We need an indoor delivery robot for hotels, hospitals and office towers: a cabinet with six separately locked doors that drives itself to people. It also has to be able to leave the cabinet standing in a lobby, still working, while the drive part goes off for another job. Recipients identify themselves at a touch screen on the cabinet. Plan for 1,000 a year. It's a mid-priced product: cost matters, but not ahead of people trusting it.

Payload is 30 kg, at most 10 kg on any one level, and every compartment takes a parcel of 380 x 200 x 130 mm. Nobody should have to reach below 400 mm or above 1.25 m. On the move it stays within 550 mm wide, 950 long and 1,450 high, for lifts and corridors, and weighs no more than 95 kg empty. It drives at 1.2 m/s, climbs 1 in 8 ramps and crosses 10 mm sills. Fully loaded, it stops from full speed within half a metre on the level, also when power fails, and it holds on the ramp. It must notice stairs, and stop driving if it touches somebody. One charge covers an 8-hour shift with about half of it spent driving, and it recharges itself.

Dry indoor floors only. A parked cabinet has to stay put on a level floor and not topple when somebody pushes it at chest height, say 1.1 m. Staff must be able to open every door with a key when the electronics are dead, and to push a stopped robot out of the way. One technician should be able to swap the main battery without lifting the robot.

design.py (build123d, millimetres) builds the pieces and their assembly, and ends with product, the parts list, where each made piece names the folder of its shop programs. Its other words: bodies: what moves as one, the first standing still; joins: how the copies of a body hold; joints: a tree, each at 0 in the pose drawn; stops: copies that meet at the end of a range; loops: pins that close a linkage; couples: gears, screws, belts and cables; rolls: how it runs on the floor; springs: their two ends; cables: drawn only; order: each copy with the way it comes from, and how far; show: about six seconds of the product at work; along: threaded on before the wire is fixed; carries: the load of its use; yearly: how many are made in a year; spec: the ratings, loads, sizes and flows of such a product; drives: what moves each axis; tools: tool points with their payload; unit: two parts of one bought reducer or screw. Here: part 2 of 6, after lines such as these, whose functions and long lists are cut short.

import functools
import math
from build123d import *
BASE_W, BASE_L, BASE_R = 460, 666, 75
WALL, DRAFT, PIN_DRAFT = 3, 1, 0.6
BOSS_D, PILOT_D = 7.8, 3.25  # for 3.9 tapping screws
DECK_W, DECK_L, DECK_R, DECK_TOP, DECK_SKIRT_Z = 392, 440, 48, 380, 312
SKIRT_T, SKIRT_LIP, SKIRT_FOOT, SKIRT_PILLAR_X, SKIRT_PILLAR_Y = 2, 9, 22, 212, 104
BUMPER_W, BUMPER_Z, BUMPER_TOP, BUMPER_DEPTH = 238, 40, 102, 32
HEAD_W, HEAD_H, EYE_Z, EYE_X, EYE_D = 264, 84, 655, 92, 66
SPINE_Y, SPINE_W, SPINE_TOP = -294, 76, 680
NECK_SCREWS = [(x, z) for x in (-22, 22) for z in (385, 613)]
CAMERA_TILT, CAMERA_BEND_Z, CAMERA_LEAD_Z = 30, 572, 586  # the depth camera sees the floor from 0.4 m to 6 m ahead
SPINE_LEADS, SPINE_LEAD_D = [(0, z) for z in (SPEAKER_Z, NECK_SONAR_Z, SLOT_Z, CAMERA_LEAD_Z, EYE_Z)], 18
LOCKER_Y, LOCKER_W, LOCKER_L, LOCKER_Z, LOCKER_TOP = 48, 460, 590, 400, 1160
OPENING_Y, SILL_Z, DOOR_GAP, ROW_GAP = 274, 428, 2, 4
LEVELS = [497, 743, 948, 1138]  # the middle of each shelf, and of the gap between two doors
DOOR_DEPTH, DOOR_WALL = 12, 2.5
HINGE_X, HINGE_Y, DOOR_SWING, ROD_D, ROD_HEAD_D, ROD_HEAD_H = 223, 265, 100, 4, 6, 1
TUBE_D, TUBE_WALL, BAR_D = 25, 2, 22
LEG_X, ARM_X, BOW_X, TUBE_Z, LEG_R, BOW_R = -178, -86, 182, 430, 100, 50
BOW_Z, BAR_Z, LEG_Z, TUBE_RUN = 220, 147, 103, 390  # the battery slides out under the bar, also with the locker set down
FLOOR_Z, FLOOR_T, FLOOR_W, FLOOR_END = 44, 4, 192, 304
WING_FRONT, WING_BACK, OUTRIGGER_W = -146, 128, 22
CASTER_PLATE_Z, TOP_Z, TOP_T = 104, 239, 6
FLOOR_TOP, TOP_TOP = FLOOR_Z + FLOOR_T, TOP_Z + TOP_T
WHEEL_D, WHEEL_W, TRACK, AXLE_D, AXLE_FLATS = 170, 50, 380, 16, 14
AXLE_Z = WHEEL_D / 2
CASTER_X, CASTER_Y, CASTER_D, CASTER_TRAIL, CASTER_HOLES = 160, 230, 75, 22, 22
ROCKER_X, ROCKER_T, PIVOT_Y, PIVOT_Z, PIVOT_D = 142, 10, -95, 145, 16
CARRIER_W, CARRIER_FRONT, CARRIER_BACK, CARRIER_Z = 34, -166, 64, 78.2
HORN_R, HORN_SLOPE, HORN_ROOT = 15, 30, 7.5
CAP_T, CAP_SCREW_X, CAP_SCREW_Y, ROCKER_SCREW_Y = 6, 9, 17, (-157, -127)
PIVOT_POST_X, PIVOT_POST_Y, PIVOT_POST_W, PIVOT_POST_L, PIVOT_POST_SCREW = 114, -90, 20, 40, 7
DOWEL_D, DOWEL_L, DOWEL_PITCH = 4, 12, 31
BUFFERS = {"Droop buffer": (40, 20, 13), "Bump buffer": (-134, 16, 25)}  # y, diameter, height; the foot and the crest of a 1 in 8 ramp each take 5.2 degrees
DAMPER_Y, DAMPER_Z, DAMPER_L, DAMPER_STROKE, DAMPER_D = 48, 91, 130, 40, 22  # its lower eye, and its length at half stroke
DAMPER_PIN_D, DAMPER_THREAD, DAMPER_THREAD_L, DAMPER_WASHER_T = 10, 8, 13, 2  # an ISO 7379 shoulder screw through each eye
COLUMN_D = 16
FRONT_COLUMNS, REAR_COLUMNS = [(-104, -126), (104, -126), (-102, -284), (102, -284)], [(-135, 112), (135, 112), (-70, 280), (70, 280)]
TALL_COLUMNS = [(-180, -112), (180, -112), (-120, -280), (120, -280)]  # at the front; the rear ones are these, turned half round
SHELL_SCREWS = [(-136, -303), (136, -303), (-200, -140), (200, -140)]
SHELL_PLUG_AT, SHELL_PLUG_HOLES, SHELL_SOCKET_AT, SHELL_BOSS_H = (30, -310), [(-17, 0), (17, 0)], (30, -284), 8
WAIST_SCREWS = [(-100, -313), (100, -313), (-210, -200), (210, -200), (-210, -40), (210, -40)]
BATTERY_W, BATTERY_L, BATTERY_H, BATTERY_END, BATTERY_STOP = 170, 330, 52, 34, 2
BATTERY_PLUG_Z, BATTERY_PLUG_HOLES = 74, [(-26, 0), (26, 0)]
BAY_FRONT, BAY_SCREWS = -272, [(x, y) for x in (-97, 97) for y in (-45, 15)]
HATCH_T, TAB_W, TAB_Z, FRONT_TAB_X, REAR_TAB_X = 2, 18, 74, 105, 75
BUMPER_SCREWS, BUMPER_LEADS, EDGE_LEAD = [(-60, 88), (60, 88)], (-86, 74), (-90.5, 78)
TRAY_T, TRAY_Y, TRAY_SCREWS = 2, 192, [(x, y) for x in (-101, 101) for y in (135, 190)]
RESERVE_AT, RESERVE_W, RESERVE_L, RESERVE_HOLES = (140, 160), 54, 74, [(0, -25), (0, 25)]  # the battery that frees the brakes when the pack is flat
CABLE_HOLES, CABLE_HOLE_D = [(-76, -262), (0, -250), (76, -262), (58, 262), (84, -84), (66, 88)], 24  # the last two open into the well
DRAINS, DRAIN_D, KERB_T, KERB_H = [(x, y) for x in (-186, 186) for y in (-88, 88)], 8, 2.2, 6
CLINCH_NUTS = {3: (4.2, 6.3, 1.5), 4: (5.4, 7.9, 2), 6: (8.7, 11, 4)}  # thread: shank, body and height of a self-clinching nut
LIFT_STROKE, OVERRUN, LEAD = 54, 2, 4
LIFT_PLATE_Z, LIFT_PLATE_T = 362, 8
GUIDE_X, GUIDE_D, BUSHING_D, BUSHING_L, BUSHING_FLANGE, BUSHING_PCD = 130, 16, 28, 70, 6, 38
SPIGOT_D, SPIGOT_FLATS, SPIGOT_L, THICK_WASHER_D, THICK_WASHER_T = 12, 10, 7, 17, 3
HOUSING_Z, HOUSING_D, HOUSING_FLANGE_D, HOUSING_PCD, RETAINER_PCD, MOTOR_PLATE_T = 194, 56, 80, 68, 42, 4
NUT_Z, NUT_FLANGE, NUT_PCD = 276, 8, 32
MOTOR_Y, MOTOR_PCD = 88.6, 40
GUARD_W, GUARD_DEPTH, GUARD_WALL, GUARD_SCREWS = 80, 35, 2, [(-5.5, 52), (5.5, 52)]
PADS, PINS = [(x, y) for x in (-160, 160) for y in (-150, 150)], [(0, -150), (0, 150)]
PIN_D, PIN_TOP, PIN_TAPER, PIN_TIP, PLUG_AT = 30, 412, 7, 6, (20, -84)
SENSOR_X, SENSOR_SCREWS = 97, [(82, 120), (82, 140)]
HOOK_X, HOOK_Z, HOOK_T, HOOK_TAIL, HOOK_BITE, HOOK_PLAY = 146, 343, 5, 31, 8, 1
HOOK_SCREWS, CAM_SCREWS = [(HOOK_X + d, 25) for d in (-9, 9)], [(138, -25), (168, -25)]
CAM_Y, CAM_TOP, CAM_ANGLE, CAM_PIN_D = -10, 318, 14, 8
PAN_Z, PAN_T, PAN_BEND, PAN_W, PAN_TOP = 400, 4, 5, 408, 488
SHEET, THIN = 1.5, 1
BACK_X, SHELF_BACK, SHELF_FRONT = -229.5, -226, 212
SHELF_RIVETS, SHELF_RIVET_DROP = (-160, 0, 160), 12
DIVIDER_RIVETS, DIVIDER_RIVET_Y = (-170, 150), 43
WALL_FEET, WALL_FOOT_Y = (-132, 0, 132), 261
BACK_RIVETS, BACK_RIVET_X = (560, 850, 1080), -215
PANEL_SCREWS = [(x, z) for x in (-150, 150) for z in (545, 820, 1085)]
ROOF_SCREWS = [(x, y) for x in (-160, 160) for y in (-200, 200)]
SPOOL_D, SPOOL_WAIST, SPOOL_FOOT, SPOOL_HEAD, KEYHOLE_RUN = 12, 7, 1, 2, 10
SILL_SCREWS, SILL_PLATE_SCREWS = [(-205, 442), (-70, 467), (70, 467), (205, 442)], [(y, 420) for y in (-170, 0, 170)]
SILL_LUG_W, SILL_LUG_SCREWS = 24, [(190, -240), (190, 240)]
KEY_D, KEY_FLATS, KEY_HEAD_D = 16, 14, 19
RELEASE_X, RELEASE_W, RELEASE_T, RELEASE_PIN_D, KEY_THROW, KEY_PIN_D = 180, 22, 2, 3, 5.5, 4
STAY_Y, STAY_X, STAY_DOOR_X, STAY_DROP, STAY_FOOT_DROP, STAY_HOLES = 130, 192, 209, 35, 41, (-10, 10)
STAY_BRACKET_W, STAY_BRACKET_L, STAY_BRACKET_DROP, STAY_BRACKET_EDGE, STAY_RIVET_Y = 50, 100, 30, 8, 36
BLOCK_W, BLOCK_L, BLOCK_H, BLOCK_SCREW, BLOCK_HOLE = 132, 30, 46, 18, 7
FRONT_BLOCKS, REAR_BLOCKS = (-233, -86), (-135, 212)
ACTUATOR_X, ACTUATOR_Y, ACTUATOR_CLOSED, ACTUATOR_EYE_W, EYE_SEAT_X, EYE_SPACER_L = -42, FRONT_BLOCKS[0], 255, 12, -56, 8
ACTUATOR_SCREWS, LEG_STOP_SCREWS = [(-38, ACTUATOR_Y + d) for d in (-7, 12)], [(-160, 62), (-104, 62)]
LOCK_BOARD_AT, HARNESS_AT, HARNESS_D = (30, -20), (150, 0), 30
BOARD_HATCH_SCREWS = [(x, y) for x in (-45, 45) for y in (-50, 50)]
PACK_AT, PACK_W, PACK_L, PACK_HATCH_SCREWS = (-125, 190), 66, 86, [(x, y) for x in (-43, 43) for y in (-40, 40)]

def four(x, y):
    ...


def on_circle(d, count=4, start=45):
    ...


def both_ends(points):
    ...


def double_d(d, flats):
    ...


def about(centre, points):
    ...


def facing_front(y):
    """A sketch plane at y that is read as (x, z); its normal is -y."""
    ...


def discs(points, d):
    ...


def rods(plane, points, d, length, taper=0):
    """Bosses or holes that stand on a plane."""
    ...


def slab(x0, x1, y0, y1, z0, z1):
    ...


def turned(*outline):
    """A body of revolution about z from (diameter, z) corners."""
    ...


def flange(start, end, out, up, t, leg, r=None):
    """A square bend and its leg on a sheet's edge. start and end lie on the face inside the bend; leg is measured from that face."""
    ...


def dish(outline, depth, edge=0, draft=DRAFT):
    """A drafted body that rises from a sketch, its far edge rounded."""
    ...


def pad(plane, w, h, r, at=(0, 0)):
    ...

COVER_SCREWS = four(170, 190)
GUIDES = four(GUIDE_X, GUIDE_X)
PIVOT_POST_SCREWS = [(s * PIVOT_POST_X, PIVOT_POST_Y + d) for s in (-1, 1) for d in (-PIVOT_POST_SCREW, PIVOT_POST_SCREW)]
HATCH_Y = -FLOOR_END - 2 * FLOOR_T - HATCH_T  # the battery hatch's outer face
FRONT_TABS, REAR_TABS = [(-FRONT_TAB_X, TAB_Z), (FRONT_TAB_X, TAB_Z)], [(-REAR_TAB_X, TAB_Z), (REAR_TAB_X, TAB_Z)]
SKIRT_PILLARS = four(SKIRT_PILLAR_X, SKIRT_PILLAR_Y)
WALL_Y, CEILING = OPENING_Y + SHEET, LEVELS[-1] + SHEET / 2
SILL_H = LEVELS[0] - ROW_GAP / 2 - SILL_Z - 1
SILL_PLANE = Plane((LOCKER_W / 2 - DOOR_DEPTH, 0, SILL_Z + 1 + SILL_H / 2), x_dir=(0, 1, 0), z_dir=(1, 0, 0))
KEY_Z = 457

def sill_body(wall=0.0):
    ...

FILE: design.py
def rod_notches():
    """The hinge rods' ends lie in these."""
    with BuildPart() as part:
        with BuildSketch():
            with Locations((-HINGE_Y, SILL_H / 2), (HINGE_Y, SILL_H / 2)):
                Rectangle(ROD_D + 1.4, 4 * DOOR_WALL)
        extrude(amount=HINGE_X + ROD_D / 2 + 0.6 - SILL_PLANE.origin.X, taper=DRAFT)
    return part.part


def make_sill():
    reach, screws = SILL_PLANE.origin.X - PAN_W / 2 - HATCH_T, about((0, -SILL_PLANE.origin.Z), SILL_SCREWS)
    with BuildPart() as part:
        add(sill_body())
        add(sill_body(DOOR_WALL), mode=Mode.SUBTRACT)
        add(rods(Plane.XY.offset(-reach), screws, BOSS_D, reach + DOOR_DEPTH - DOOR_WALL, -PIN_DRAFT))
        add(rods(Plane.XY.offset(-reach), screws, PILOT_D, reach + DOOR_DEPTH - DOOR_WALL, PIN_DRAFT), mode=Mode.SUBTRACT)
        add(rods(Plane.XY, [(0, KEY_Z - SILL_PLANE.origin.Z)], KEY_HEAD_D + 0.6, DOOR_DEPTH), mode=Mode.SUBTRACT)
        add(rod_notches(), mode=Mode.SUBTRACT)
    return part.part


# ---- Leg frame; y = 0 is the plane of its uprights
COPE_SHORT = 5  # a coped end stops this far from the axis of the tube that it meets
BRACE_ANGLE = 45
BRACE_Y, BRACE_Z = LEG_R * (1 - math.cos(math.radians(BRACE_ANGLE))), TUBE_Z - LEG_R * (1 - math.sin(math.radians(BRACE_ANGLE)))
BRACE_AXIS = (0, math.sin(math.radians(BRACE_ANGLE)), math.cos(math.radians(BRACE_ANGLE)))
BRACE_PLAY = 0.3


def tube(corners, radius=0, d=TUBE_D):
    with BuildPart() as part:
        with BuildLine() as path:
            if radius:
                FilletPolyline(*corners, radius=radius)
            else:
                Line(*corners)
        with BuildSketch(Plane(corners[0], z_dir=Vector(corners[1]) - Vector(corners[0]))):
            Circle(d / 2)
            Circle(d / 2 - TUBE_WALL, mode=Mode.SUBTRACT)
        sweep(path=path.line)
    return part.part


def cope(at, along):
    return rods(Plane(at, z_dir=along).offset(-20), [(0, 0)], TUBE_D, 40)


def make_leg():
    return tube([(LEG_X, LEG_R + TUBE_RUN, TUBE_Z), (LEG_X, 0, TUBE_Z), (LEG_X, 0, LEG_Z)], LEG_R)


def make_leg_arm():
    with BuildPart() as part:
        add(tube([(ARM_X, LEG_R + TUBE_RUN, TUBE_Z), (ARM_X, 0, TUBE_Z), (ARM_X, 0, BOW_Z + COPE_SHORT)], LEG_R))
        add(cope((ARM_X, 0, BOW_Z), (1, 0, 0)), mode=Mode.SUBTRACT)
    return part.part


def make_leg_bow():
    with BuildPart() as part:
        add(tube([(LEG_X + COPE_SHORT, 0, BOW_Z), (BOW_X, 0, BOW_Z), (BOW_X, 0, LEG_Z)], BOW_R))
        add(cope((LEG_X, 0, BOW_Z), (0, 0, 1)), mode=Mode.SUBTRACT)
    return part.part


def make_leg_bar():
    with BuildPart() as part:
        add(tube([(LEG_X + COPE_SHORT + 2, 0, BAR_Z), (BOW_X - COPE_SHORT - 2, 0, BAR_Z)], d=BAR_D))
        add(cope((LEG_X, 0, BAR_Z), (0, 0, 1)) + cope((BOW_X, 0, BAR_Z), (0, 0, 1)), mode=Mode.SUBTRACT)
    return part.part


def make_leg_brace():
    with BuildPart() as part:
        add(tube([(LEG_X + COPE_SHORT + 2, BRACE_Y, BRACE_Z), (ARM_X - COPE_SHORT - 2, BRACE_Y, BRACE_Z)], d=BAR_D))
        add(cope((LEG_X + BRACE_PLAY, BRACE_Y, BRACE_Z), BRACE_AXIS) + cope((ARM_X - BRACE_PLAY, BRACE_Y, BRACE_Z), BRACE_AXIS), mode=Mode.SUBTRACT)
    return part.part


# ---- Chassis: all of it
WHEEL_DRIVER_AT, POWER_BOARD_AT, LIFT_DRIVER_AT, CONVERTER_AT = (0, -175), (0, 216), (-44, 122), (44, 122)
COMPUTER_AT, CONTROL_BOARD_AT, LIDAR_AT, REAR_CAMERA_AT = (-32, 195), (63, 193), (0, -288), (0, 296)
# The cliff sensors look out over the casters and between the bumper and the locker's legs, at the floor 240 ahead of a trailing caster; the rear ones are these, turned half round
CLIFF_X, CLIFF_Y, CLIFF_TOE, CLIFF_TILT, CLIFF_EYE_D, CLIFF_EYE_Z = 150, -282, 20, 60, 10, -7  # toed in, and tilted from the plumb line
CLIFF_SENSORS = [Pos(s * CLIFF_X, CLIFF_Y) * Rot(0, 0, -s * CLIFF_TOE) for s in (-1, 1)]
WHEEL_DRIVER_HOLES, MODULE_HOLES, COMPUTER_HOLES, LIDAR_HOLES = four(66, 36), [(-28, 0), (28, 0)], four(50, 37.5), four(22, 14)
CAMERA_HOLES, CLIFF_HOLES, PLUG_HOLES, SOCKET_HOLES = [(-18, 0), (18, 0)], [(-10, 0), (10, 0)], [(-21, 0), (21, 0)], [(-34, 0), (34, 0)]
POWER_BOARD, CONTROL_BOARD, LOCK_BOARD, EYE_BOARD_D, BOARD_T, BOARD_EDGE = (150, 100), (56, 120), (60, 130), 50, 1.6, 5
SPINE_SCREWS = [(x, y) for x in (-49, 49) for y in (-279, -243)]
STANDOFF_D, STANDOFF_L = 4.2, 10
DOWELS, DOWEL_SLIP, DOWEL_PRESS, DOWEL_DEPTH = [(0, -DOWEL_PITCH / 2), (0, DOWEL_PITCH / 2)], DOWEL_D + 0.02, DOWEL_D - 0.03, 10


def board_holes(size):
    return four(size[0] / 2 - BOARD_EDGE, size[1] / 2 - BOARD_EDGE)


def make_floor_plate():
    """The battery slides in on it from the front. Two tabs at each end carry the bumper and the board cover, and four outriggers the skirts. Reamed holes place the pivot posts."""
    ear = FRONT_TAB_X + TAB_W / 2
    with BuildPart() as part:
        with BuildSketch(Plane.XY.offset(FLOOR_Z)) as plan:
            Rectangle(FLOOR_W, 2 * FLOOR_END)
            with Locations((0, WING_FRONT)):
                Rectangle(TRACK - WHEEL_W - 14, WING_BACK - WING_FRONT, align=(Align.CENTER, Align.MIN))
            corners = [v for v in plan.vertices() if abs(v.Y) < FLOOR_END - 1]
            inside = [v for v in corners if abs(v.X) < FLOOR_W / 2 + 1]
            fillet([v for v in corners if v not in inside], 12)
            fillet([plan.vertices().sort_by_distance(v)[0] for v in inside], 48)
            with Locations((0, -FLOOR_END)):
                Rectangle(2 * ear, FLOOR_END + BAY_FRONT, align=(Align.CENTER, Align.MIN))
            fillet([plan.vertices().sort_by_distance((s * ear, BAY_FRONT))[0] for s in (-1, 1)], 17)
            with Locations((0, -SKIRT_PILLAR_Y), (0, SKIRT_PILLAR_Y)):
                SlotCenterToCenter(2 * SKIRT_PILLAR_X, OUTRIGGER_W)
            add(discs(SKIRT_PILLARS, 5), mode=Mode.SUBTRACT)
            add(discs([p for s in (-1, 1) for p in about((s * PIVOT_POST_X, PIVOT_POST_Y), DOWELS)], DOWEL_SLIP), mode=Mode.SUBTRACT)
            with Locations((-ROCKER_X, 0), (ROCKER_X, 0)):  # a wheel and its axle cap come out downward here
                RectangleRounded(60, 56, 8, mode=Mode.SUBTRACT)
            add(discs(BAY_SCREWS, 4), mode=Mode.SUBTRACT)
            add(discs([(s * ROCKER_X, y) for y, _, _ in BUFFERS.values() for s in (-1, 1)], 6), mode=Mode.SUBTRACT)
            add(discs(FRONT_COLUMNS + REAR_COLUMNS + PIVOT_POST_SCREWS, 6.6), mode=Mode.SUBTRACT)
            add(discs(about(LIFT_DRIVER_AT, MODULE_HOLES) + about(CONVERTER_AT, MODULE_HOLES), 4.5), mode=Mode.SUBTRACT)
            add(discs(about(POWER_BOARD_AT, board_holes(POWER_BOARD)), STANDOFF_D), mode=Mode.SUBTRACT)
            with Locations((0, 284)), GridLocations(16, 0, 6, 1):  # cooling air comes in here
                SlotOverall(26, 6, rotation=90, mode=Mode.SUBTRACT)
        extrude(amount=FLOOR_T)
        for way, tabs in ((-1, FRONT_TABS), (1, REAR_TABS)):
            for x, _ in tabs:
                add(flange((x - TAB_W / 2, way * FLOOR_END, FLOOR_TOP), (x + TAB_W / 2, way * FLOOR_END, FLOOR_TOP), (0, way, 0), (0, 0, 1), FLOOR_T, TAB_Z + 9 - FLOOR_TOP))
            add(rods(facing_front(way * (FLOOR_END + 1.5 * FLOOR_T)).offset(-FLOOR_T), tabs, 4, 2 * FLOOR_T), mode=Mode.SUBTRACT)
    return part.part


def make_battery_hatch():
    """It closes the bumper's back; its pad presses the battery onto the plug."""
    with BuildPart() as part:
        with BuildSketch(facing_front(HATCH_Y + HATCH_T)):
            with Locations((0, (BUMPER_Z + BUMPER_TOP) / 2 + 1)):
                RectangleRounded(BUMPER_W - 10, BUMPER_TOP - BUMPER_Z - 12, 4)
            add(discs(BUMPER_SCREWS + FRONT_TABS, 4.5), mode=Mode.SUBTRACT)
            add(discs([BUMPER_LEADS], SPINE_LEAD_D), mode=Mode.SUBTRACT)
        extrude(amount=HATCH_T)
    return part.part


COVER_Y, COVER_X, COVER_FRONT = FLOOR_END + 2 * FLOOR_T, 93, 162


def make_board_cover():
    """It closes the bay of the power board; the fuses lie right behind it."""
    t, low, high = SHEET, FLOOR_TOP + 0.5, CASTER_PLATE_Z - 0.5
    with BuildPart() as part:
        add(slab(t - COVER_X, COVER_X - t, COVER_Y, COVER_Y + t, low, high))
        for s in (-1, 1):
            add(flange((s * (COVER_X - t), COVER_Y, low), (s * (COVER_X - t), COVER_Y, high), (s, 0, 0), (0, -1, 0), t, COVER_Y - COVER_FRONT))
        add(rods(facing_front(COVER_Y + t), REAR_TABS, 4.5, t), mode=Mode.SUBTRACT)
    return part.part


CASTERS = [(-CASTER_X, -CASTER_Y), (CASTER_X, -CASTER_Y)]
CASTER_PLATE_TOP, CASTER_SCREWS = CASTER_PLATE_Z + FLOOR_T, [p for at in CASTERS for p in about(at, four(CASTER_HOLES, CASTER_HOLES))]


PLATE_EDGE, PLATE_INSET, SHELL_SOCKET_HOLES = -96, 14, [(-12, 0), (12, 0)]


def end_plate():
    """What the front and the rear plate share, as it lies at the front."""
    with BuildSketch() as plan:
        RectangleRounded(BASE_W - 2 * PLATE_INSET, BASE_L - 2 * PLATE_INSET, BASE_R - PLATE_INSET)
        with Locations((0, PLATE_EDGE)):
            Rectangle(BASE_W, BASE_L, align=(Align.CENTER, Align.MIN), mode=Mode.SUBTRACT)
        add(discs(TALL_COLUMNS, 6.6), mode=Mode.SUBTRACT)
        add(discs(SHELL_SCREWS, 4.5), mode=Mode.SUBTRACT)
        with Locations(*CLIFF_SENSORS):
            Circle(CLIFF_EYE_D / 2 + 0.5, mode=Mode.SUBTRACT)
            add(discs(CLIFF_HOLES, 3.4), mode=Mode.SUBTRACT)
        add(discs(about(SHELL_SOCKET_AT, SHELL_SOCKET_HOLES), 3.4), mode=Mode.SUBTRACT)
    return plan.sketch


def make_caster_plate():
    """The rear plate, as it would lie at the front."""
    with BuildPart() as part:
        with BuildSketch(Plane.XY.offset(CASTER_PLATE_Z)):
            add(end_plate())
            with Locations((0, -157)):  # way for air and leads
                RectangleRounded(178, 198, 4, mode=Mode.SUBTRACT)
            add(discs([(-x, -y) for x, y in REAR_COLUMNS], 6.6), mode=Mode.SUBTRACT)
            add(discs(CASTER_SCREWS, CLINCH_NUTS[6][0]), mode=Mode.SUBTRACT)
            add(discs([(-x, -y) for x, y in TRAY_SCREWS], 4), mode=Mode.SUBTRACT)
            add(discs([(-x, -y) for x, y in about(RESERVE_AT, RESERVE_HOLES)], 3.4), mode=Mode.SUBTRACT)
        extrude(amount=FLOOR_T)
    return part.part


ROCKER_IN, ROCKER_OUT, ROCKER_FRONT, ROCKER_WIDE, ROCKER_KNEE = ROCKER_X - CARRIER_W / 2, ROCKER_X + CARRIER_W / 2, -CASTER_Y - 30, CASTER_X + 30, -165


def rocker_outline(back, room=0.0):
    """The left rocker arm in plan, with so much room round it."""
    flare = ROCKER_WIDE - ROCKER_OUT
    with BuildSketch() as plan:
        Polygon((ROCKER_IN - room, back), (ROCKER_IN - room, ROCKER_FRONT - 2 * room), (ROCKER_WIDE + room, ROCKER_FRONT - 2 * room), (ROCKER_WIDE + room, ROCKER_KNEE - flare + room),
                (ROCKER_OUT + room, ROCKER_KNEE + room), (ROCKER_OUT + room, back), align=None)
        fillet(plan.vertices(), 6)
    return plan.sketch


def make_front_plate():
    """The rockers swing in its two slots, which widen round the pivot posts and their pins."""
    with BuildPart() as part:
        with BuildSketch(Plane.XY.offset(CASTER_PLATE_Z)):
            add(end_plate())
            slot = rocker_outline(0, 4)
            add([slot, mirror(slot, about=Plane.YZ, mode=Mode.PRIVATE)], mode=Mode.SUBTRACT)
            with Locations(*[(s * (PIVOT_POST_X + 16), PIVOT_POST_Y) for s in (-1, 1)]):
                RectangleRounded(72, PIVOT_POST_L + 4, 3, mode=Mode.SUBTRACT)
            add(discs(FRONT_COLUMNS, 6.6), mode=Mode.SUBTRACT)
            add(discs(about(WHEEL_DRIVER_AT, WHEEL_DRIVER_HOLES), 4.5), mode=Mode.SUBTRACT)
        extrude(amount=FLOOR_T)
    return part.part


def make_top_plate():
    inset = 12
    with BuildPart() as part:
        with BuildSketch(Plane.XY.offset(TOP_Z)):
            RectangleRounded(BASE_W - 2 * inset, BASE_L - 2 * inset, BASE_R - inset)
            add(discs([(0, 0)], HOUSING_D + 0.3), mode=Mode.SUBTRACT)
            add(discs([(0, MOTOR_Y)], 64), mode=Mode.SUBTRACT)
            add(discs(GUIDES, BUSHING_D + 0.3), mode=Mode.SUBTRACT)
            add(discs(CABLE_HOLES, CABLE_HOLE_D), mode=Mode.SUBTRACT)
            add(discs(both_ends(TALL_COLUMNS) + PIVOT_POST_SCREWS, 6.6), mode=Mode.SUBTRACT)
            add(discs(DRAINS, DRAIN_D + 2), mode=Mode.SUBTRACT)
            add(discs(about(LIDAR_AT, LIDAR_HOLES) + about(REAR_CAMERA_AT, CAMERA_HOLES), 3.4), mode=Mode.SUBTRACT)
            add(discs(on_circle(HOUSING_PCD) + SPINE_SCREWS + [(s * (DAMPER_SEAT_X + x), DAMPER_Y + y) for x, y in DAMPER_SCREWS for s in (-1, 1)], 5), mode=Mode.SUBTRACT)
            add(discs([p for at in GUIDES for p in about(at, on_circle(BUSHING_PCD))] + both_ends(WAIST_SCREWS + CAM_SCREWS) + COVER_SCREWS + SENSOR_SCREWS, 4), mode=Mode.SUBTRACT)
            with Locations((0, -175), (0, 185)):
                RectangleRounded(150, 70, 20, mode=Mode.SUBTRACT)
        extrude(amount=TOP_T)
    return part.part


def column(length):
    with BuildPart() as part:
        Cylinder(COLUMN_D / 2, length, align=(Align.CENTER, Align.CENTER, Align.MIN))
        chamfer(part.edges().filter_by(GeomType.CIRCLE), 0.5)
        add(end_taps(length), mode=Mode.SUBTRACT)
    return part.part


TAP_DEPTH, TAP_DRILL_DEPTH = 15, 19


def end_taps(length):
    """An M6 hole in each end of a rod."""
    return [turned((0, z), (6, z), (6, z + way * TAP_DEPTH), (5, z + way * TAP_DEPTH), (5, z + way * TAP_DRILL_DEPTH), (0, z + way * (TAP_DRILL_DEPTH + 0.9))) for z, way in ((0, 1), (length, -1))]


SHORT_COLUMN_L, TALL_COLUMN_L = CASTER_PLATE_Z - FLOOR_TOP, TOP_Z - CASTER_PLATE_TOP


def make_short_column():
    return column(SHORT_COLUMN_L)


def make_tall_column():
    return column(TALL_COLUMN_L)


PIVOT_POST_H, PIVOT_SEAT = TOP_Z - FLOOR_TOP, (PIVOT_Y - PIVOT_POST_Y, PIVOT_Z - FLOOR_TOP)
PIVOT_POST_HOLES = [(0, -PIVOT_POST_SCREW), (0, PIVOT_POST_SCREW)]


def make_pivot_post():
    """It stands between the floor and the top plate. Two dowels in its foot set the wheel's toe; a set screw keeps the pin from turning in it."""
    with BuildPart() as part:
        Box(PIVOT_POST_W, PIVOT_POST_L, PIVOT_POST_H, align=(Align.CENTER, Align.CENTER, Align.MIN))
        add(rods(Plane.YZ.offset(-PIVOT_POST_W / 2), [PIVOT_SEAT], PIVOT_D, PIVOT_POST_W), mode=Mode.SUBTRACT)
        chamfer(part.edges().filter_by(GeomType.CIRCLE), 0.3)
        add(rods(facing_front(PIVOT_SEAT[0]), [(0, PIVOT_SEAT[1])], 4, PIVOT_POST_L / 2), mode=Mode.SUBTRACT)
        add([Pos(*p) * hole for p in PIVOT_POST_HOLES for hole in end_taps(PIVOT_POST_H)], mode=Mode.SUBTRACT)
        with Locations(*DOWELS):
            add(turned((0, 0), (DOWEL_PRESS, 0), (DOWEL_PRESS, DOWEL_DEPTH), (0, DOWEL_DEPTH + 1.2)), mode=Mode.SUBTRACT)
    return part.part


BUSH_D, BUSH_FLANGE, PIVOT_PLAY, PIVOT_FLOAT, PIVOT_HEAD_D, PIVOT_HEAD_H = 18, 1, 0.04, 0.4, 22, 3
PIVOT_L = PIVOT_POST_W + CARRIER_W + 2 * BUSH_FLANGE + PIVOT_FLOAT


def make_pivot_pin():
    d = PIVOT_D - PIVOT_PLAY
    with BuildPart() as part:
        add(turned((0, 0), (d - 2, 0), (d, 1), (d, PIVOT_L), (PIVOT_HEAD_D, PIVOT_L), (PIVOT_HEAD_D, PIVOT_L + PIVOT_HEAD_H - 0.5), (PIVOT_HEAD_D - 1, PIVOT_L + PIVOT_HEAD_H), (0, PIVOT_L + PIVOT_HEAD_H)))
        add(end_taps(PIVOT_L)[0], mode=Mode.SUBTRACT)
    return part.part


CARRIER_H, CARRIER_L, SLOT_DEPTH = CASTER_PLATE_Z - CARRIER_Z, CARRIER_BACK - CARRIER_FRONT, AXLE_Z + AXLE_FLATS / 2 - CARRIER_Z
CAP_SCREWS, ROCKER_SCREWS = four(CAP_SCREW_X, CAP_SCREW_Y), [(x, y) for x in (-CAP_SCREW_X, CAP_SCREW_X) for y in ROCKER_SCREW_Y]

HORN_AT, DAMPER_AT, DAMPER_TAP, DAMPER_DRILL = (PIVOT_Y, PIVOT_Z - CARRIER_Z), (DAMPER_Y, DAMPER_Z - CARRIER_Z), 15, 6.8


def carrier_side():
    """A beam with a horn that rises to the pivot, read as (y, z)."""
    (y, z), slope = HORN_AT, math.radians(HORN_SLOPE)
    shoulder = (y + HORN_R * math.cos(slope), z + HORN_R * math.sin(slope))
    roots = [(y - HORN_R, CARRIER_H), (shoulder[0] + (shoulder[1] - CARRIER_H) * math.tan(slope), CARRIER_H)]
    with BuildSketch() as side:
        with BuildLine():
            Polyline((y - HORN_R, z), roots[0], (CARRIER_FRONT, CARRIER_H), (CARRIER_FRONT, 0), (CARRIER_BACK, 0), (CARRIER_BACK, CARRIER_H), roots[1], shoulder)
            ThreePointArc(shoulder, (y, z + HORN_R), (y - HORN_R, z))
        make_face()
        fillet([side.vertices().sort_by_distance(root)[0] for root in roots], HORN_ROOT)
        fillet([v for v in side.vertices() if v.X in (CARRIER_FRONT, CARRIER_BACK)], 2)
    return side.sketch


def make_axle_carrier():
    """The rear half of a rocker: y = 0 is the wheel's axle. Either side takes the damper's screw."""
    side = Plane.YZ.offset(-CARRIER_W / 2)
    with BuildPart() as part:
        with BuildSketch(side):
            add(carrier_side())
            add(discs([HORN_AT], BUSH_D), mode=Mode.SUBTRACT)
            add(discs([DAMPER_AT], DAMPER_DRILL), mode=Mode.SUBTRACT)
        extrude(amount=CARRIER_W)
        Box(CARRIER_W, AXLE_D + 0.1, 2 * SLOT_DEPTH, mode=Mode.SUBTRACT)  # the cap presses the axle's flats into this slot
        add(rods(side, [DAMPER_AT], DAMPER_THREAD, DAMPER_TAP) + rods(side.offset(CARRIER_W - DAMPER_TAP), [DAMPER_AT], DAMPER_THREAD, DAMPER_TAP), mode=Mode.SUBTRACT)
        add(rods(Plane.XY, CAP_SCREWS, 5, 14) + rods(Plane.XY, CAP_SCREWS, 4.2, 18) + rods(Plane.XY, ROCKER_SCREWS, 6.6, CARRIER_H), mode=Mode.SUBTRACT)
    return part.part


def make_rocker_arm():
    """The front half of a rocker, which carries the caster; the right one is this, turned over."""
    with BuildPart() as part:
        with BuildSketch():
            add(rocker_outline(ROCKER_SCREW_Y[1] + 9))
            add(discs(about((ROCKER_X, 0), ROCKER_SCREWS) + CASTER_SCREWS[4:], 6), mode=Mode.SUBTRACT)
        extrude(amount=ROCKER_T / 2, both=True)
    return part.part


def make_axle_cap():
    with BuildPart() as part:
        with BuildSketch():
            RectangleRounded(CARRIER_W, 52, 4)
            add(discs(CAP_SCREWS, 5.5), mode=Mode.SUBTRACT)
        extrude(amount=CAP_T)
    return part.part


DAMPER_X, DAMPER_TOP = ROCKER_IN - DAMPER_WASHER_T - ACTUATOR_EYE_W / 2, DAMPER_Z + DAMPER_L
DAMPER_SEAT_X, DAMPER_SCREWS = DAMPER_X - ACTUATOR_EYE_W / 2 - DAMPER_WASHER_T, [(16, -9), (16, 9)]


def make_damper_bracket():
    """It hangs under the top plate; x = 0 is the seat of the damper's upper eye."""
    t, top, half = FLOOR_T, TOP_Z - 2 * FLOOR_T, DAMPER_SCREWS[1][1] + 8
    with BuildPart() as part:
        with BuildSketch(Plane.YZ.offset(-t)) as side:
            with Locations((0, top)):
                Rectangle(2 * half, top - DAMPER_TOP + 10, align=(Align.CENTER, Align.MAX))
            fillet(side.vertices().group_by(Axis.Y)[0], 6)
            add(discs([(0, DAMPER_TOP)], DAMPER_THREAD), mode=Mode.SUBTRACT)
        extrude(amount=t)
        add(flange((0, -half, top), (0, half, top), (0, 0, 1), (1, 0, 0), t, DAMPER_SCREWS[0][0] + 8))
        add(rods(Plane.XY.offset(TOP_Z - t), DAMPER_SCREWS, 5.5, t), mode=Mode.SUBTRACT)
    return part.part


LID_Z, BAY_END = CASTER_PLATE_Z - 0.5 - THIN, BATTERY_END + BATTERY_STOP


def make_battery_lid():
    """A sleeve that guides the battery onto the plug in its end."""
    t, x, foot = THIN, BATTERY_W / 2 + 1, FLOOR_TOP + 2 * THIN
    with BuildPart() as part:
        with BuildSketch(Plane.XY.offset(LID_Z)):
            with Locations((0, BAY_FRONT)):
                Rectangle(2 * x - 2 * t, BAY_END - t - BAY_FRONT, align=(Align.CENTER, Align.MIN))
            add(discs(about(WHEEL_DRIVER_AT, WHEEL_DRIVER_HOLES), 10), mode=Mode.SUBTRACT)
        extrude(amount=t)
        for s in (-1, 1):
            add(flange((s * (x - t), BAY_FRONT, LID_Z), (s * (x - t), BAY_END - 4, LID_Z), (s, 0, 0), (0, 0, -1), t, LID_Z - foot))
            add(flange((s * (x + t), BAY_SCREWS[0][1] - 10, foot), (s * (x + t), BAY_SCREWS[1][1] + 10, foot), (0, 0, -1), (s, 0, 0), t, 16))
        add(flange((4 - x, BAY_END - t, LID_Z), (x - 4, BAY_END - t, LID_Z), (0, 1, 0), (0, 0, -1), t, LID_Z - foot - 4))
        end = facing_front(BAY_END + t)
        extrude(pad(end, 42, 14, 2, (0, BATTERY_PLUG_Z)), amount=t, mode=Mode.SUBTRACT)
        add(rods(end, about((0, BATTERY_PLUG_Z), BATTERY_PLUG_HOLES), 3.4, t) + rods(Plane.XY.offset(FLOOR_TOP), BAY_SCREWS, 4.5, t), mode=Mode.SUBTRACT)
    return part.part


def make_board_tray():
    with BuildPart() as part:
        with BuildSketch(Plane.XY.offset(CASTER_PLATE_TOP)):
            with Locations((0, TRAY_Y)):
                RectangleRounded(218, 134, 6)
            add(discs(TRAY_SCREWS + about(COMPUTER_AT, COMPUTER_HOLES), 4.5), mode=Mode.SUBTRACT)
            add(discs(about(CONTROL_BOARD_AT, board_holes(CONTROL_BOARD)), STANDOFF_D), mode=Mode.SUBTRACT)
            with Locations(COMPUTER_AT), GridLocations(14, 0, 6, 1):
                SlotOverall(60, 6, rotation=90, mode=Mode.SUBTRACT)
        extrude(amount=TRAY_T)
    return part.part


SPINE_T, SPINE_DEPTH, GUSSET_DEPTH, GUSSET_TOP = 2, 16, 56, 330
DEPTH_CAMERA_HOLES, STEREO_HOLES, CAMERA_BRACKET_SCREWS = [(-22, 0), (22, 0)], [(-22.5, 0), (22.5, 0)], [(-22, 560), (22, 560)]


def make_neck_spine():
    """A channel whose sides widen to two gussets, each with a foot."""
    t, back, half, low = SPINE_T, SPINE_Y + SPINE_T, SPINE_W / 2 - 2 * SPINE_T, TOP_TOP + 2 * SPINE_T
    with BuildPart() as part:
        with BuildSketch(facing_front(back)):
            with Locations((0, low)):
                Rectangle(2 * half, SPINE_TOP - low, align=(Align.CENTER, Align.MIN))
            add(discs(NECK_SCREWS, 4.5), mode=Mode.SUBTRACT)
            add(discs(CAMERA_BRACKET_SCREWS + about((0, EYE_Z), STEREO_HOLES), 3.4), mode=Mode.SUBTRACT)
            add(discs(SPINE_LEADS, SPINE_LEAD_D), mode=Mode.SUBTRACT)
        extrude(amount=t)
        for s in (-1, 1):
            add(flange((s * half, back, low), (s * half, back, GUSSET_TOP + 300), (s, 0, 0), (0, 1, 0), t, GUSSET_DEPTH))
            add(flange((s * SPINE_W / 2, back + 6, low), (s * SPINE_W / 2, back + GUSSET_DEPTH, low), (0, 0, -1), (s, 0, 0), t, 20))
        with BuildSketch(Plane.YZ):
            with Locations((back, 0)):
                Polygon((GUSSET_DEPTH, low + 12), (GUSSET_DEPTH, SPINE_TOP), (SPINE_DEPTH, SPINE_TOP), (SPINE_DEPTH, GUSSET_TOP), align=None)
        extrude(amount=SPINE_W, both=True, mode=Mode.SUBTRACT)
        add(rods(Plane.XY.offset(TOP_TOP), SPINE_SCREWS, 5.5, t), mode=Mode.SUBTRACT)
    return part.part


CAMERA_SEAT = (Plane((0, SPINE_Y - SHEET, CAMERA_BEND_Z), x_dir=(1, 0, 0), z_dir=(0, -math.cos(math.radians(CAMERA_TILT)), -math.sin(math.radians(CAMERA_TILT))))
               .location * Pos(0, 12))


def make_camera_bracket():
    """It tips the depth camera toward the floor."""
    t, seat = SHEET, Plane(CAMERA_SEAT)
    tip, knee = seat.from_local_coords((0, 9, 0)), CAMERA_BEND_Z + t * math.tan(math.radians(CAMERA_TILT / 2))
    back, low = seat.from_local_coords((0, 9, -t)), CAMERA_BRACKET_SCREWS[0][1] - 7
    with BuildPart() as part:
        with BuildSketch(Plane.YZ) as section:
            Polygon((SPINE_Y - t, low), (SPINE_Y, low), (SPINE_Y, knee), (back.Y, back.Z), (tip.Y, tip.Z), (SPINE_Y - t, CAMERA_BEND_Z), align=None)
            for corner, r in (((SPINE_Y - t, CAMERA_BEND_Z), t), ((SPINE_Y, knee), 2 * t)):
                fillet(section.vertices().sort_by_distance(corner)[0], r)
        extrude(amount=30, both=True)
        add(rods(seat.offset(-t), DEPTH_CAMERA_HOLES, 3.4, t) + rods(seat.offset(-t), [(0, 0)], 9, t), mode=Mode.SUBTRACT)
        add(rods(facing_front(SPINE_Y), CAMERA_BRACKET_SCREWS, CLINCH_NUTS[3][0], t), mode=Mode.SUBTRACT)
    return part.part


# ---- Lift: all of it
BEARING_D, BEARING_BORE, BEARING_W = 26, 10, 8  # 7000 angular-contact pair
SEAT_TOP, NUT_ROOM_D, NUT_ROOM_Z = HOUSING_Z + 2 * BEARING_W, 47, 214
HOUSING_TOP, MOTOR_PLATE_Z = TOP_TOP + 10, HOUSING_Z - MOTOR_PLATE_T


def make_screw_housing():
    with BuildPart() as part:
        add(turned((BEARING_D + 1, HOUSING_Z), (HOUSING_D - 2, HOUSING_Z), (HOUSING_D, HOUSING_Z + 1), (HOUSING_D, TOP_TOP), (HOUSING_FLANGE_D, TOP_TOP), (HOUSING_FLANGE_D, HOUSING_TOP),
                   (NUT_ROOM_D, HOUSING_TOP), (NUT_ROOM_D, NUT_ROOM_Z), (22, NUT_ROOM_Z), (22, SEAT_TOP), (BEARING_D, SEAT_TOP), (BEARING_D, HOUSING_Z + 0.5)))
        add(rods(Plane.XY.offset(TOP_TOP), on_circle(HOUSING_PCD), 5.5, HOUSING_TOP - TOP_TOP), mode=Mode.SUBTRACT)
        add(rods(Plane.XY.offset(HOUSING_Z), on_circle(RETAINER_PCD), 5, 11) + rods(Plane.XY.offset(HOUSING_Z), on_circle(RETAINER_PCD), 4.2, 15), mode=Mode.SUBTRACT)
    return part.part


CARRIER_D, NUT_BORE, NUT_DEPTH = 45, 22.1, 28
NUT_CARRIER_L = LIFT_PLATE_Z - NUT_Z - NUT_FLANGE


def make_nut_carrier():
    with BuildPart() as part:
        add(turned((NUT_BORE + 1, 0), (CARRIER_D - 1, 0), (CARRIER_D, 0.5), (CARRIER_D, NUT_CARRIER_L - 0.5), (CARRIER_D - 1, NUT_CARRIER_L), (16, NUT_CARRIER_L), (16, NUT_DEPTH), (NUT_BORE, NUT_DEPTH), (NUT_BORE, 0.5)))
        add(rods(Plane.XY, on_circle(NUT_PCD), 4, 11) + rods(Plane.XY, on_circle(NUT_PCD), 3.3, 14), mode=Mode.SUBTRACT)
        top = Plane.XY.offset(NUT_CARRIER_L)
        add(rods(top.offset(-14), on_circle(NUT_PCD), 5, 14) + rods(top.offset(-18), on_circle(NUT_PCD), 4.2, 18), mode=Mode.SUBTRACT)
    return part.part


def make_motor_plate():
    with BuildPart() as part:
        with BuildSketch(Plane.XY.offset(MOTOR_PLATE_Z)):
            with Locations((0, MOTOR_Y / 2)):
                SlotCenterToCenter(MOTOR_Y, 60, rotation=90)
            add(discs([(0, 0)], 22), mode=Mode.SUBTRACT)
            add(discs(on_circle(RETAINER_PCD), 5.5), mode=Mode.SUBTRACT)
            add(discs(GUARD_SCREWS, 4), mode=Mode.SUBTRACT)
            with Locations((0, MOTOR_Y)):  # slots let the motor tension the belt
                SlotCenterToCenter(3, 20.4, rotation=90, mode=Mode.SUBTRACT)
                with Locations(*on_circle(MOTOR_PCD)):
                    SlotCenterToCenter(3, 4.5, rotation=90, mode=Mode.SUBTRACT)
        extrude(amount=MOTOR_PLATE_T)
    return part.part


def guard_body(wall=0.0):
    with BuildSketch(Plane((0, MOTOR_Y / 2, MOTOR_PLATE_Z + wall), x_dir=(0, 1, 0), z_dir=(0, 0, -1))) as outline:
        SlotCenterToCenter(MOTOR_Y, GUARD_W - 2 * wall)
    return dish(outline.sketch, GUARD_DEPTH, 4 - wall)


def guard_wells():
    return rods(Plane.XY.offset(MOTOR_PLATE_Z - GUARD_DEPTH), GUARD_SCREWS, 9.6, GUARD_DEPTH - GUARD_WALL, DRAFT)


def make_belt_guard():
    floor = Plane.XY.offset(MOTOR_PLATE_Z - GUARD_DEPTH + GUARD_WALL)
    with BuildPart() as part:
        add(guard_body())
        add(guard_body(GUARD_WALL), mode=Mode.SUBTRACT)
        add(rods(floor, GUARD_SCREWS, 13, GUARD_DEPTH - GUARD_WALL, DRAFT))
        add(guard_wells(), mode=Mode.SUBTRACT)
        add(rods(Plane.XY.offset(MOTOR_PLATE_Z - GUARD_WALL), GUARD_SCREWS, 4.5, GUARD_WALL), mode=Mode.SUBTRACT)
    return part.part


BUSHING_Z = TOP_Z - BUSHING_FLANGE
GUIDE_Z = BUSHING_Z - OVERRUN
GUIDE_L, COLLAR_D, COLLAR_T = LIFT_PLATE_Z - GUIDE_Z, 26, 4
STOP_RING_H = LIFT_PLATE_Z - LIFT_STROKE - OVERRUN - BUSHING_Z - BUSHING_L


def make_guide_post():
    """The flats on its spigot key it in the lift plate, so that its screws can be tightened."""
    with BuildPart() as part:
        add(turned((0, 0), (GUIDE_D - 2, 0), (GUIDE_D, 1), (GUIDE_D, GUIDE_L - 0.5), (GUIDE_D - 1, GUIDE_L), (SPIGOT_D, GUIDE_L), (SPIGOT_D, GUIDE_L + SPIGOT_L - 1),
                   (SPIGOT_D - 2, GUIDE_L + SPIGOT_L), (0, GUIDE_L + SPIGOT_L)))
        add([slab(s * SPIGOT_FLATS / 2, s * GUIDE_D, -GUIDE_D, GUIDE_D, GUIDE_L, GUIDE_L + SPIGOT_L) for s in (-1, 1)], mode=Mode.SUBTRACT)
        add(end_taps(GUIDE_L + SPIGOT_L), mode=Mode.SUBTRACT)
    return part.part


def make_stop_collar():
    with BuildPart() as part:
        with BuildSketch():
            Circle(COLLAR_D / 2)
            Circle(3.3, mode=Mode.SUBTRACT)
        extrude(amount=COLLAR_T)
    return part.part


def make_lift_plate():
    with BuildPart() as part:
        with BuildSketch(Plane.XY.offset(LIFT_PLATE_Z)):
            RectangleRounded(DECK_W - 38, DECK_L - 38, 30)
            with Locations(*GUIDES):
                add(double_d(SPIGOT_D + 0.7, SPIGOT_FLATS + 0.6), mode=Mode.SUBTRACT)
            add(discs(on_circle(NUT_PCD) + both_ends(HOOK_SCREWS), 5.5), mode=Mode.SUBTRACT)
            add(discs(PADS, 8), mode=Mode.SUBTRACT)
            add(discs(PINS, 8.4), mode=Mode.SUBTRACT)
            add(discs([PLUG_AT, (0, 0)], 15), mode=Mode.SUBTRACT)
            add(discs(about(PLUG_AT, PLUG_HOLES), 3.4), mode=Mode.SUBTRACT)
            with Locations(*both_ends([(HOOK_X - 9, -6)])):  # a hook and its cam pass here
                RectangleRounded(58, 24, 4, mode=Mode.SUBTRACT)
            with Locations((-66, 0), (66, 0)):
                RectangleRounded(50, 90, 20, mode=Mode.SUBTRACT)
            with Locations((0, 88)):
                RectangleRounded(100, 60, 20, mode=Mode.SUBTRACT)
        extrude(amount=LIFT_PLATE_T)
    return part.part


PIN_L, PIN_TAP, PIN_DRILL = PIN_TOP - LIFT_PLATE_Z - LIFT_PLATE_T, 15, 20


def make_docking_pin():
    """Its point catches a locker that stands 13 off."""
    return turned((8, 0), (PIN_D - 1, 0), (PIN_D, 0.5), (PIN_D, PIN_L - PIN_TAPER), (PIN_TIP, PIN_L), (0, PIN_L), (0, PIN_DRILL + 1.2), (6.8, PIN_DRILL), (6.8, PIN_TAP), (8, PIN_TAP))


HOOK_REACH, SHOULDER_D, CAM_PIN_HOLE = PAN_Z + PAN_T + HOOK_PLAY - HOOK_Z, 8, CAM_PIN_D - 0.03
HOOK_SEAT, HOOK_SHOULDER = 3.2, 6.2  # the bracket's face, and the DIN 923 shoulder, on which the thickest plated hook still turns freely


def make_hook():
    """Lying flat, with its pivot at the origin. Its nose lies over the locker's pan straight above the pivot, so that a pull doesn't open it."""
    throat, tip = -HOOK_BITE / 2 - 3, HOOK_BITE / 2
    with BuildPart() as part:
        with BuildSketch() as plan:
            Polygon((-10, 0), (-8, -HOOK_TAIL), (8, -HOOK_TAIL), (10, 0), (throat, 45), (throat, HOOK_REACH), (tip, HOOK_REACH), (tip, HOOK_REACH + 3), (tip - 6, HOOK_REACH + 7),
                    (throat - 13, HOOK_REACH + 7), (throat - 13, 45), align=None)
            fillet(plan.vertices().sort_by_distance((throat, HOOK_REACH))[0], 1.5)
            fillet(plan.vertices().sort_by_distance((throat - 13, HOOK_REACH + 7))[0], 5)
            with Locations((0, -HOOK_TAIL)):
                Circle(8)
            add(discs([(0, 0)], SHOULDER_D), mode=Mode.SUBTRACT)
            add(discs([(0, -HOOK_TAIL)], CAM_PIN_HOLE), mode=Mode.SUBTRACT)
        extrude(amount=HOOK_T / 2, both=True)
    return part.part


def make_hook_bracket():
    t, top, face = FLOOR_T, LIFT_PLATE_Z - 2 * FLOOR_T, HOOK_SEAT + FLOOR_T
    with BuildPart() as part:
        with BuildSketch(facing_front(face)) as side:
            with Locations((HOOK_X, top)):
                Rectangle(32, top - HOOK_Z + 10, align=(Align.CENTER, Align.MAX))
            fillet(side.vertices().group_by(Axis.Y)[0], 6)
            add(discs([(HOOK_X, HOOK_Z)], 6), mode=Mode.SUBTRACT)
        extrude(amount=t)
        add(flange((HOOK_X - 16, face, top), (HOOK_X + 16, face, top), (0, 0, 1), (0, 1, 0), t, HOOK_SCREWS[0][1] + 8 - face))
        add(rods(Plane.XY.offset(LIFT_PLATE_Z - t), HOOK_SCREWS, 5, t), mode=Mode.SUBTRACT)
    return part.part


CAM_WAY, CAM_RUN = (math.sin(math.radians(CAM_ANGLE)), 0, -math.cos(math.radians(CAM_ANGLE))), 55.5


def make_hook_cam():
    """A fork on the top plate. Its slanted slot shuts the hook over the last 16 of the lift's rise, and holds it shut."""
    t, low, pin, width = SPINE_T, TOP_TOP + 2 * SPINE_T, (HOOK_X, HOOK_Z - HOOK_TAIL), CAM_PIN_D + 0.3
    left, right = CAM_SCREWS[0][0] - 10, CAM_SCREWS[1][0] + 10
    with BuildPart() as part:
        with BuildSketch(facing_front(CAM_Y)):
            Polygon((left, low), (right, low), (right, low + 20), (HOOK_X + 16, CAM_TOP - 14), (HOOK_X + 16, CAM_TOP), (left, CAM_TOP), align=None)
            with Locations(Pos(*pin) * Rot(0, 0, CAM_ANGLE - 90)):
                with Locations((CAM_RUN / 2, 0)):
                    SlotCenterToCenter(CAM_RUN, width, mode=Mode.SUBTRACT)
                Polygon((0, width / 2), (-10, width / 2 + 3), (-10, -width / 2 - 3), (0, -width / 2), align=None, mode=Mode.SUBTRACT)
        extrude(amount=t)
        add(flange((left, CAM_Y - t, low), (right, CAM_Y - t, low), (0, 0, -1), (0, -1, 0), t, 21))
        add(rods(Plane.XY.offset(TOP_TOP), CAM_SCREWS, 4.5, t), mode=Mode.SUBTRACT)
    return part.part


LIMIT_HEIGHTS = [GUIDE_Z - COLLAR_T / 2 - 2, GUIDE_Z - COLLAR_T / 2 - LIFT_STROKE]  # each sees the collar some 5 before its end; the encoder counts on from there
LIMIT_HOLES = [(-7, 0), (7, 0)]


def make_sensor_bracket():
    t = SPINE_T
    with BuildPart() as part:
        with BuildSketch(Plane.YZ.offset(SENSOR_X - t)):
            with Locations((GUIDE_X, TOP_Z - 2 * t)):
                Rectangle(36, 70, align=(Align.CENTER, Align.MAX))
            add(discs([p for z in LIMIT_HEIGHTS for p in about((GUIDE_X, z), LIMIT_HOLES)], 3.4), mode=Mode.SUBTRACT)
        extrude(amount=t)
        add(flange((SENSOR_X - t, GUIDE_X - 18, TOP_Z - 2 * t), (SENSOR_X - t, GUIDE_X + 18, TOP_Z - 2 * t), (0, 0, 1), (-1, 0, 0), t, 21))
        add(rods(Plane.XY.offset(TOP_Z - t), SENSOR_SCREWS, 4.5, t), mode=Mode.SUBTRACT)
    return part.part


# ---- Locker, inside: all of it
PAN_FLOOR, TUBE_MID, TUBE_PITCH, RIVET_HOLE = PAN_Z + PAN_T, (LEG_X + ARM_X) / 2, ARM_X - LEG_X, 4.1
BLOCKS = [(TUBE_MID, y) for y in FRONT_BLOCKS] + [(-TUBE_MID, y) for y in REAR_BLOCKS]
SPRUNG_BLOCK = BLOCKS[1]
BLOCK_HOLES, BUSH_HOLES = [(-BLOCK_SCREW, 0), (BLOCK_SCREW, 0)], [(0, -30), (0, 30)]
BUSH_SPIGOT_D, BUSH_SLOT, HOOK_WINDOW_W, HOOK_WINDOW_L = 40, 4, 48, 32
PACK_HOLES = [(0, -30), (0, 30)]
BUSHES, SOCKET_AT = about((0, -LOCKER_Y), PINS), (PLUG_AT[0], PLUG_AT[1] - LOCKER_Y)
CABINET_SCREWS = [(x, s * WALL_FOOT_Y) for x in WALL_FEET for s in (-1, 1)]
PAN_NUTS = about(LOCK_BOARD_AT, BOARD_HATCH_SCREWS) + about(PACK_AT, PACK_HATCH_SCREWS)


def make_locker_pan():
    t, half = PAN_T, PAN_W / 2 - PAN_T - PAN_BEND
    with BuildPart() as part:
        with BuildSketch(Plane.XY.offset(PAN_Z)):
            Rectangle(2 * half, 2 * WALL_Y)
            add(discs(PAN_NUTS, CLINCH_NUTS[4][0]), mode=Mode.SUBTRACT)
            add(discs([p for at in BLOCKS if at != SPRUNG_BLOCK for p in about(at, BLOCK_HOLES)] + LEG_STOP_SCREWS, 6.6), mode=Mode.SUBTRACT)
            add(discs(about(SPRUNG_BLOCK, BLOCK_HOLES), 6), mode=Mode.SUBTRACT)
            add(discs(ACTUATOR_SCREWS, 5.5), mode=Mode.SUBTRACT)
            add(discs(CABINET_SCREWS + [p for at in BUSHES for p in about(at, BUSH_HOLES)], 4.5), mode=Mode.SUBTRACT)
            add(discs(about(SOCKET_AT, SOCKET_HOLES), 3.4), mode=Mode.SUBTRACT)
            with Locations(*BUSHES):
                SlotCenterToCenter(BUSH_SLOT, BUSH_SPIGOT_D + 0.3, rotation=90, mode=Mode.SUBTRACT)
            with Locations(*[(s * (HOOK_X - HOOK_BITE / 2 - HOOK_WINDOW_W / 2), -LOCKER_Y) for s in (-1, 1)]):  # the hooks grip the outer edges of these
                RectangleRounded(HOOK_WINDOW_W, HOOK_WINDOW_L, 4, mode=Mode.SUBTRACT)
            with Locations(PACK_AT):
                RectangleRounded(PACK_W + 6, PACK_L + 6, 6, mode=Mode.SUBTRACT)
            with Locations(LOCK_BOARD_AT):
                RectangleRounded(LOCK_BOARD[0] + 12, LOCK_BOARD[1] + 12, 6, mode=Mode.SUBTRACT)
            with Locations(SOCKET_AT):
                RectangleRounded(51, 23, 2, mode=Mode.SUBTRACT)
        extrude(amount=t)
        for s in (-1, 1):
            add(flange((s * half, 5 - OPENING_Y, PAN_FLOOR), (s * half, OPENING_Y - 5, PAN_FLOOR), (s, 0, 0), (0, 0, 1), t, PAN_TOP - PAN_FLOOR, PAN_BEND))
        side = Plane.YZ.offset(PAN_W / 2 - t)
        add(rods(side, [(0, KEY_Z)], 24, t) + rods(side, SILL_PLATE_SCREWS, CLINCH_NUTS[4][0], t) + rods(side, SILL_SCREWS, 10, t), mode=Mode.SUBTRACT)
    return part.part


def make_sill_plate():
    """It carries the sill and, in a double-D hole, the key lock. Its two lugs are screwed from inside the lower compartments, so it comes off only with those doors open."""
    t, seat, (x, y) = HATCH_T, LEVELS[0] - SHEET / 2, SILL_LUG_SCREWS[1]
    near, far, top = y - SILL_LUG_W / 2, y + SILL_LUG_W / 2, seat - 2 * HATCH_T
    half = [(215, 412), (215, SILL_Z + 4), (far, SILL_Z + 4), (far, top), (near, top), (near, 474)]
    with BuildPart() as part:
        with BuildSketch(Plane.YZ.offset(PAN_W / 2)) as face:
            Polygon(*half, *[(-a, z) for a, z in reversed(half)], align=None)
            fillet([v for v in face.vertices() if v.Y < top - 1], 4)
            add(discs(SILL_SCREWS + SILL_PLATE_SCREWS, 4.5), mode=Mode.SUBTRACT)
            with Locations((0, KEY_Z)):
                add(double_d(KEY_D + 0.3, KEY_FLATS + 0.2), mode=Mode.SUBTRACT)
        extrude(amount=t)
        for s in (-1, 1):
            add(flange((PAN_W / 2, s * near, top), (PAN_W / 2, s * far, top), (0, 0, 1), (-1, 0, 0), t, PAN_W / 2 - x + 8))
        add(rods(Plane.XY.offset(seat - t), SILL_LUG_SCREWS, 4, t), mode=Mode.SUBTRACT)
    return part.part


def make_board_hatch():
    """The lock board comes down with it, on the slack of its leads."""
    with BuildPart() as part:
        with BuildSketch():
            RectangleRounded(LOCK_BOARD[0] + 46, LOCK_BOARD[1] + 26, 8)
            add(discs(BOARD_HATCH_SCREWS, 4.5), mode=Mode.SUBTRACT)
            add(discs(board_holes(LOCK_BOARD), STANDOFF_D), mode=Mode.SUBTRACT)
        extrude(amount=-HATCH_T)
    return part.part


def make_pack_hatch():
    """The locker's own battery comes down with it."""
    with BuildPart() as part:
        with BuildSketch():
            RectangleRounded(PACK_W + 34, PACK_L + 30, 8)
            add(discs(PACK_HATCH_SCREWS, 4.5), mode=Mode.SUBTRACT)
            add(discs(PACK_HOLES, 3.4), mode=Mode.SUBTRACT)
        extrude(amount=-HATCH_T)
    return part.part


def keyholes(points):
    """A spool goes in KEYHOLE_RUN above each point and slides down to it."""
    with BuildSketch() as holes:
        with Locations(*points):
            with Locations((0, KEYHOLE_RUN / 2)):
                SlotCenterToCenter(KEYHOLE_RUN, SPOOL_WAIST + 0.3, rotation=90)
            with Locations((0, KEYHOLE_RUN)):
                Circle(SPOOL_D / 2 + 0.5)
    return holes.sketch


def make_end_wall():
    t, half, foot, low, gap = SHEET, 224, PAN_W / 2 - 10, PAN_FLOOR + 2 * SHEET, TUBE_D / 2 + 3
    with BuildPart() as part:
        with BuildSketch(facing_front(-OPENING_Y)) as wall:
            with BuildLine():
                Polyline((-half, CEILING), (half, CEILING), (half, 448), (foot, 448), (foot, low), (ARM_X + gap, low), (ARM_X + gap, 448), (ARM_X - gap, 448), (ARM_X - gap, low),
                         (LEG_X + gap, low), (LEG_X + gap, 448), (-half, 448), close=True)
            make_face()
            fillet(wall.vertices().group_by(Axis.Y)[-1], 16)
            add(discs([(x, z - SHELF_RIVET_DROP) for x in SHELF_RIVETS for z in LEVELS] + [(s * BACK_RIVET_X, z) for z in BACK_RIVETS for s in (-1, 1)], RIVET_HOLE), mode=Mode.SUBTRACT)
            add(keyholes(PANEL_SCREWS), mode=Mode.SUBTRACT)
            with Locations((0, 464)), GridLocations(16, 0, 8, 1):  # the floor bay breathes through these and the panel's vents
                SlotOverall(22, 5, rotation=90, mode=Mode.SUBTRACT)
        extrude(amount=t)
        for x0, x1 in ((LEG_X + gap, ARM_X - gap), (ACTUATOR_X + 18, foot)):
            add(flange((x0, -OPENING_Y, low), (x1, -OPENING_Y, low), (0, 0, -1), (0, 1, 0), t, 20))
        add(rods(Plane.XY.offset(PAN_FLOOR), [(x, -WALL_FOOT_Y) for x in WALL_FEET], CLINCH_NUTS[4][0], t), mode=Mode.SUBTRACT)
    return part.part


POST_SCREWS, EAR_ROOT = [-16, 16], 44
STAY_RIVETS = [(x, s * STAY_RIVET_Y) for x in (STAY_X + 2 * STAY_BRACKET_EDGE - STAY_BRACKET_L, STAY_X) for s in (-1, 1)]

def shelf_sheet(level):
    """z = 0 is the middle of the sheet. The lowest has the holes for the sill's screws, the others those for the stays' brackets, and the ceiling the roof's keyholes."""
    t, half, front = SHEET, OPENING_Y - 2 * SHEET, SHELF_FRONT - 2 * SHEET
    with BuildPart() as part:
        with BuildSketch(Plane.XY.offset(-t / 2)):
            with Locations((SHELF_BACK, 0)):
                Rectangle(front - SHELF_BACK, 2 * half, align=(Align.MIN, Align.CENTER))
            for s in (-1, 1):  # ears for the hinge rods
                with BuildLine():
                    Polyline((front, s * half), (HINGE_X, s * half), (HINGE_X, s * (HINGE_Y - 12)), (front, s * (half - EAR_ROOT)), close=True)
                make_face()
                with Locations((HINGE_X, s * HINGE_Y)):
                    Circle(5.5)
            add(discs([(HINGE_X, -HINGE_Y), (HINGE_X, HINGE_Y)], 4.2), mode=Mode.SUBTRACT)
            add(discs([(x, s * DIVIDER_RIVET_Y) for x in DIVIDER_RIVETS for s in (-1, 1)], RIVET_HOLE), mode=Mode.SUBTRACT)
            add(discs([HARNESS_AT], HARNESS_D), mode=Mode.SUBTRACT)
            with Locations((RELEASE_X + RELEASE_T / 2, 0)):
                Rectangle(RELEASE_T + 0.8, RELEASE_W + 0.8, mode=Mode.SUBTRACT)
            if level == LEVELS[0]:
                add(discs(SILL_LUG_SCREWS, 4.5), mode=Mode.SUBTRACT)
            else:
                add(discs([p for s in (-1, 1) for p in about((0, s * STAY_Y), STAY_RIVETS)], RIVET_HOLE), mode=Mode.SUBTRACT)
            if level == LEVELS[-1]:
                add(keyholes(ROOF_SCREWS), mode=Mode.SUBTRACT)
        extrude(amount=t)
        for s in (-1, 1):
            add(flange((-198, s * half, -t / 2), (front - 6, s * half, -t / 2), (0, s, 0), (0, 0, -1), t, 20))
        add(flange((front, EAR_ROOT + 3 - half, -t / 2), (front, half - EAR_ROOT - 3, -t / 2), (1, 0, 0), (0, 0, -1), t, 20))
        add(rods(facing_front(WALL_Y), [(x, -SHELF_RIVET_DROP) for x in SHELF_RIVETS], RIVET_HOLE, 2 * WALL_Y), mode=Mode.SUBTRACT)
        add(rods(Plane.YZ.offset(front), [(y, -SHELF_RIVET_DROP) for y in POST_SCREWS], CLINCH_NUTS[4][0], 2 * t), mode=Mode.SUBTRACT)
    return part.part


def make_bottom_shelf():
    return shelf_sheet(LEVELS[0])


def make_shelf():
    return shelf_sheet(LEVELS[1])


def make_ceiling():
    return shelf_sheet(LEVELS[-1])


def make_stay_bracket():
    """A hat section under the shelf: it spreads the stay's pull and its moment over four rivets. z = 0 is the middle of the shelf."""
    t, front, half, top = HATCH_T, STAY_X + STAY_BRACKET_EDGE, STAY_BRACKET_W / 2, -SHEET / 2 - 2 * HATCH_T
    back, web = front - STAY_BRACKET_L, t - STAY_BRACKET_DROP
    with BuildPart() as part:
        add(slab(back, front, 2 * t - half, half - 2 * t, web - t, web))
        for s in (-1, 1):
            add(flange((back, s * (half - 2 * t), web), (front, s * (half - 2 * t), web), (0, s, 0), (0, 0, 1), t, top - web))
            add(flange((back, s * half, top), (front, s * half, top), (0, 0, 1), (0, s, 0), t, STAY_RIVET_Y + STAY_BRACKET_EDGE - half))
        add(rods(Plane.XY.offset(web - t), [(STAY_X, 0)], CLINCH_NUTS[4][0], t) + rods(Plane.XY.offset(top + t), STAY_RIVETS, RIVET_HOLE, t), mode=Mode.SUBTRACT)
    return part.part


DIVIDER_X = sum(DIVIDER_RIVETS) / 2
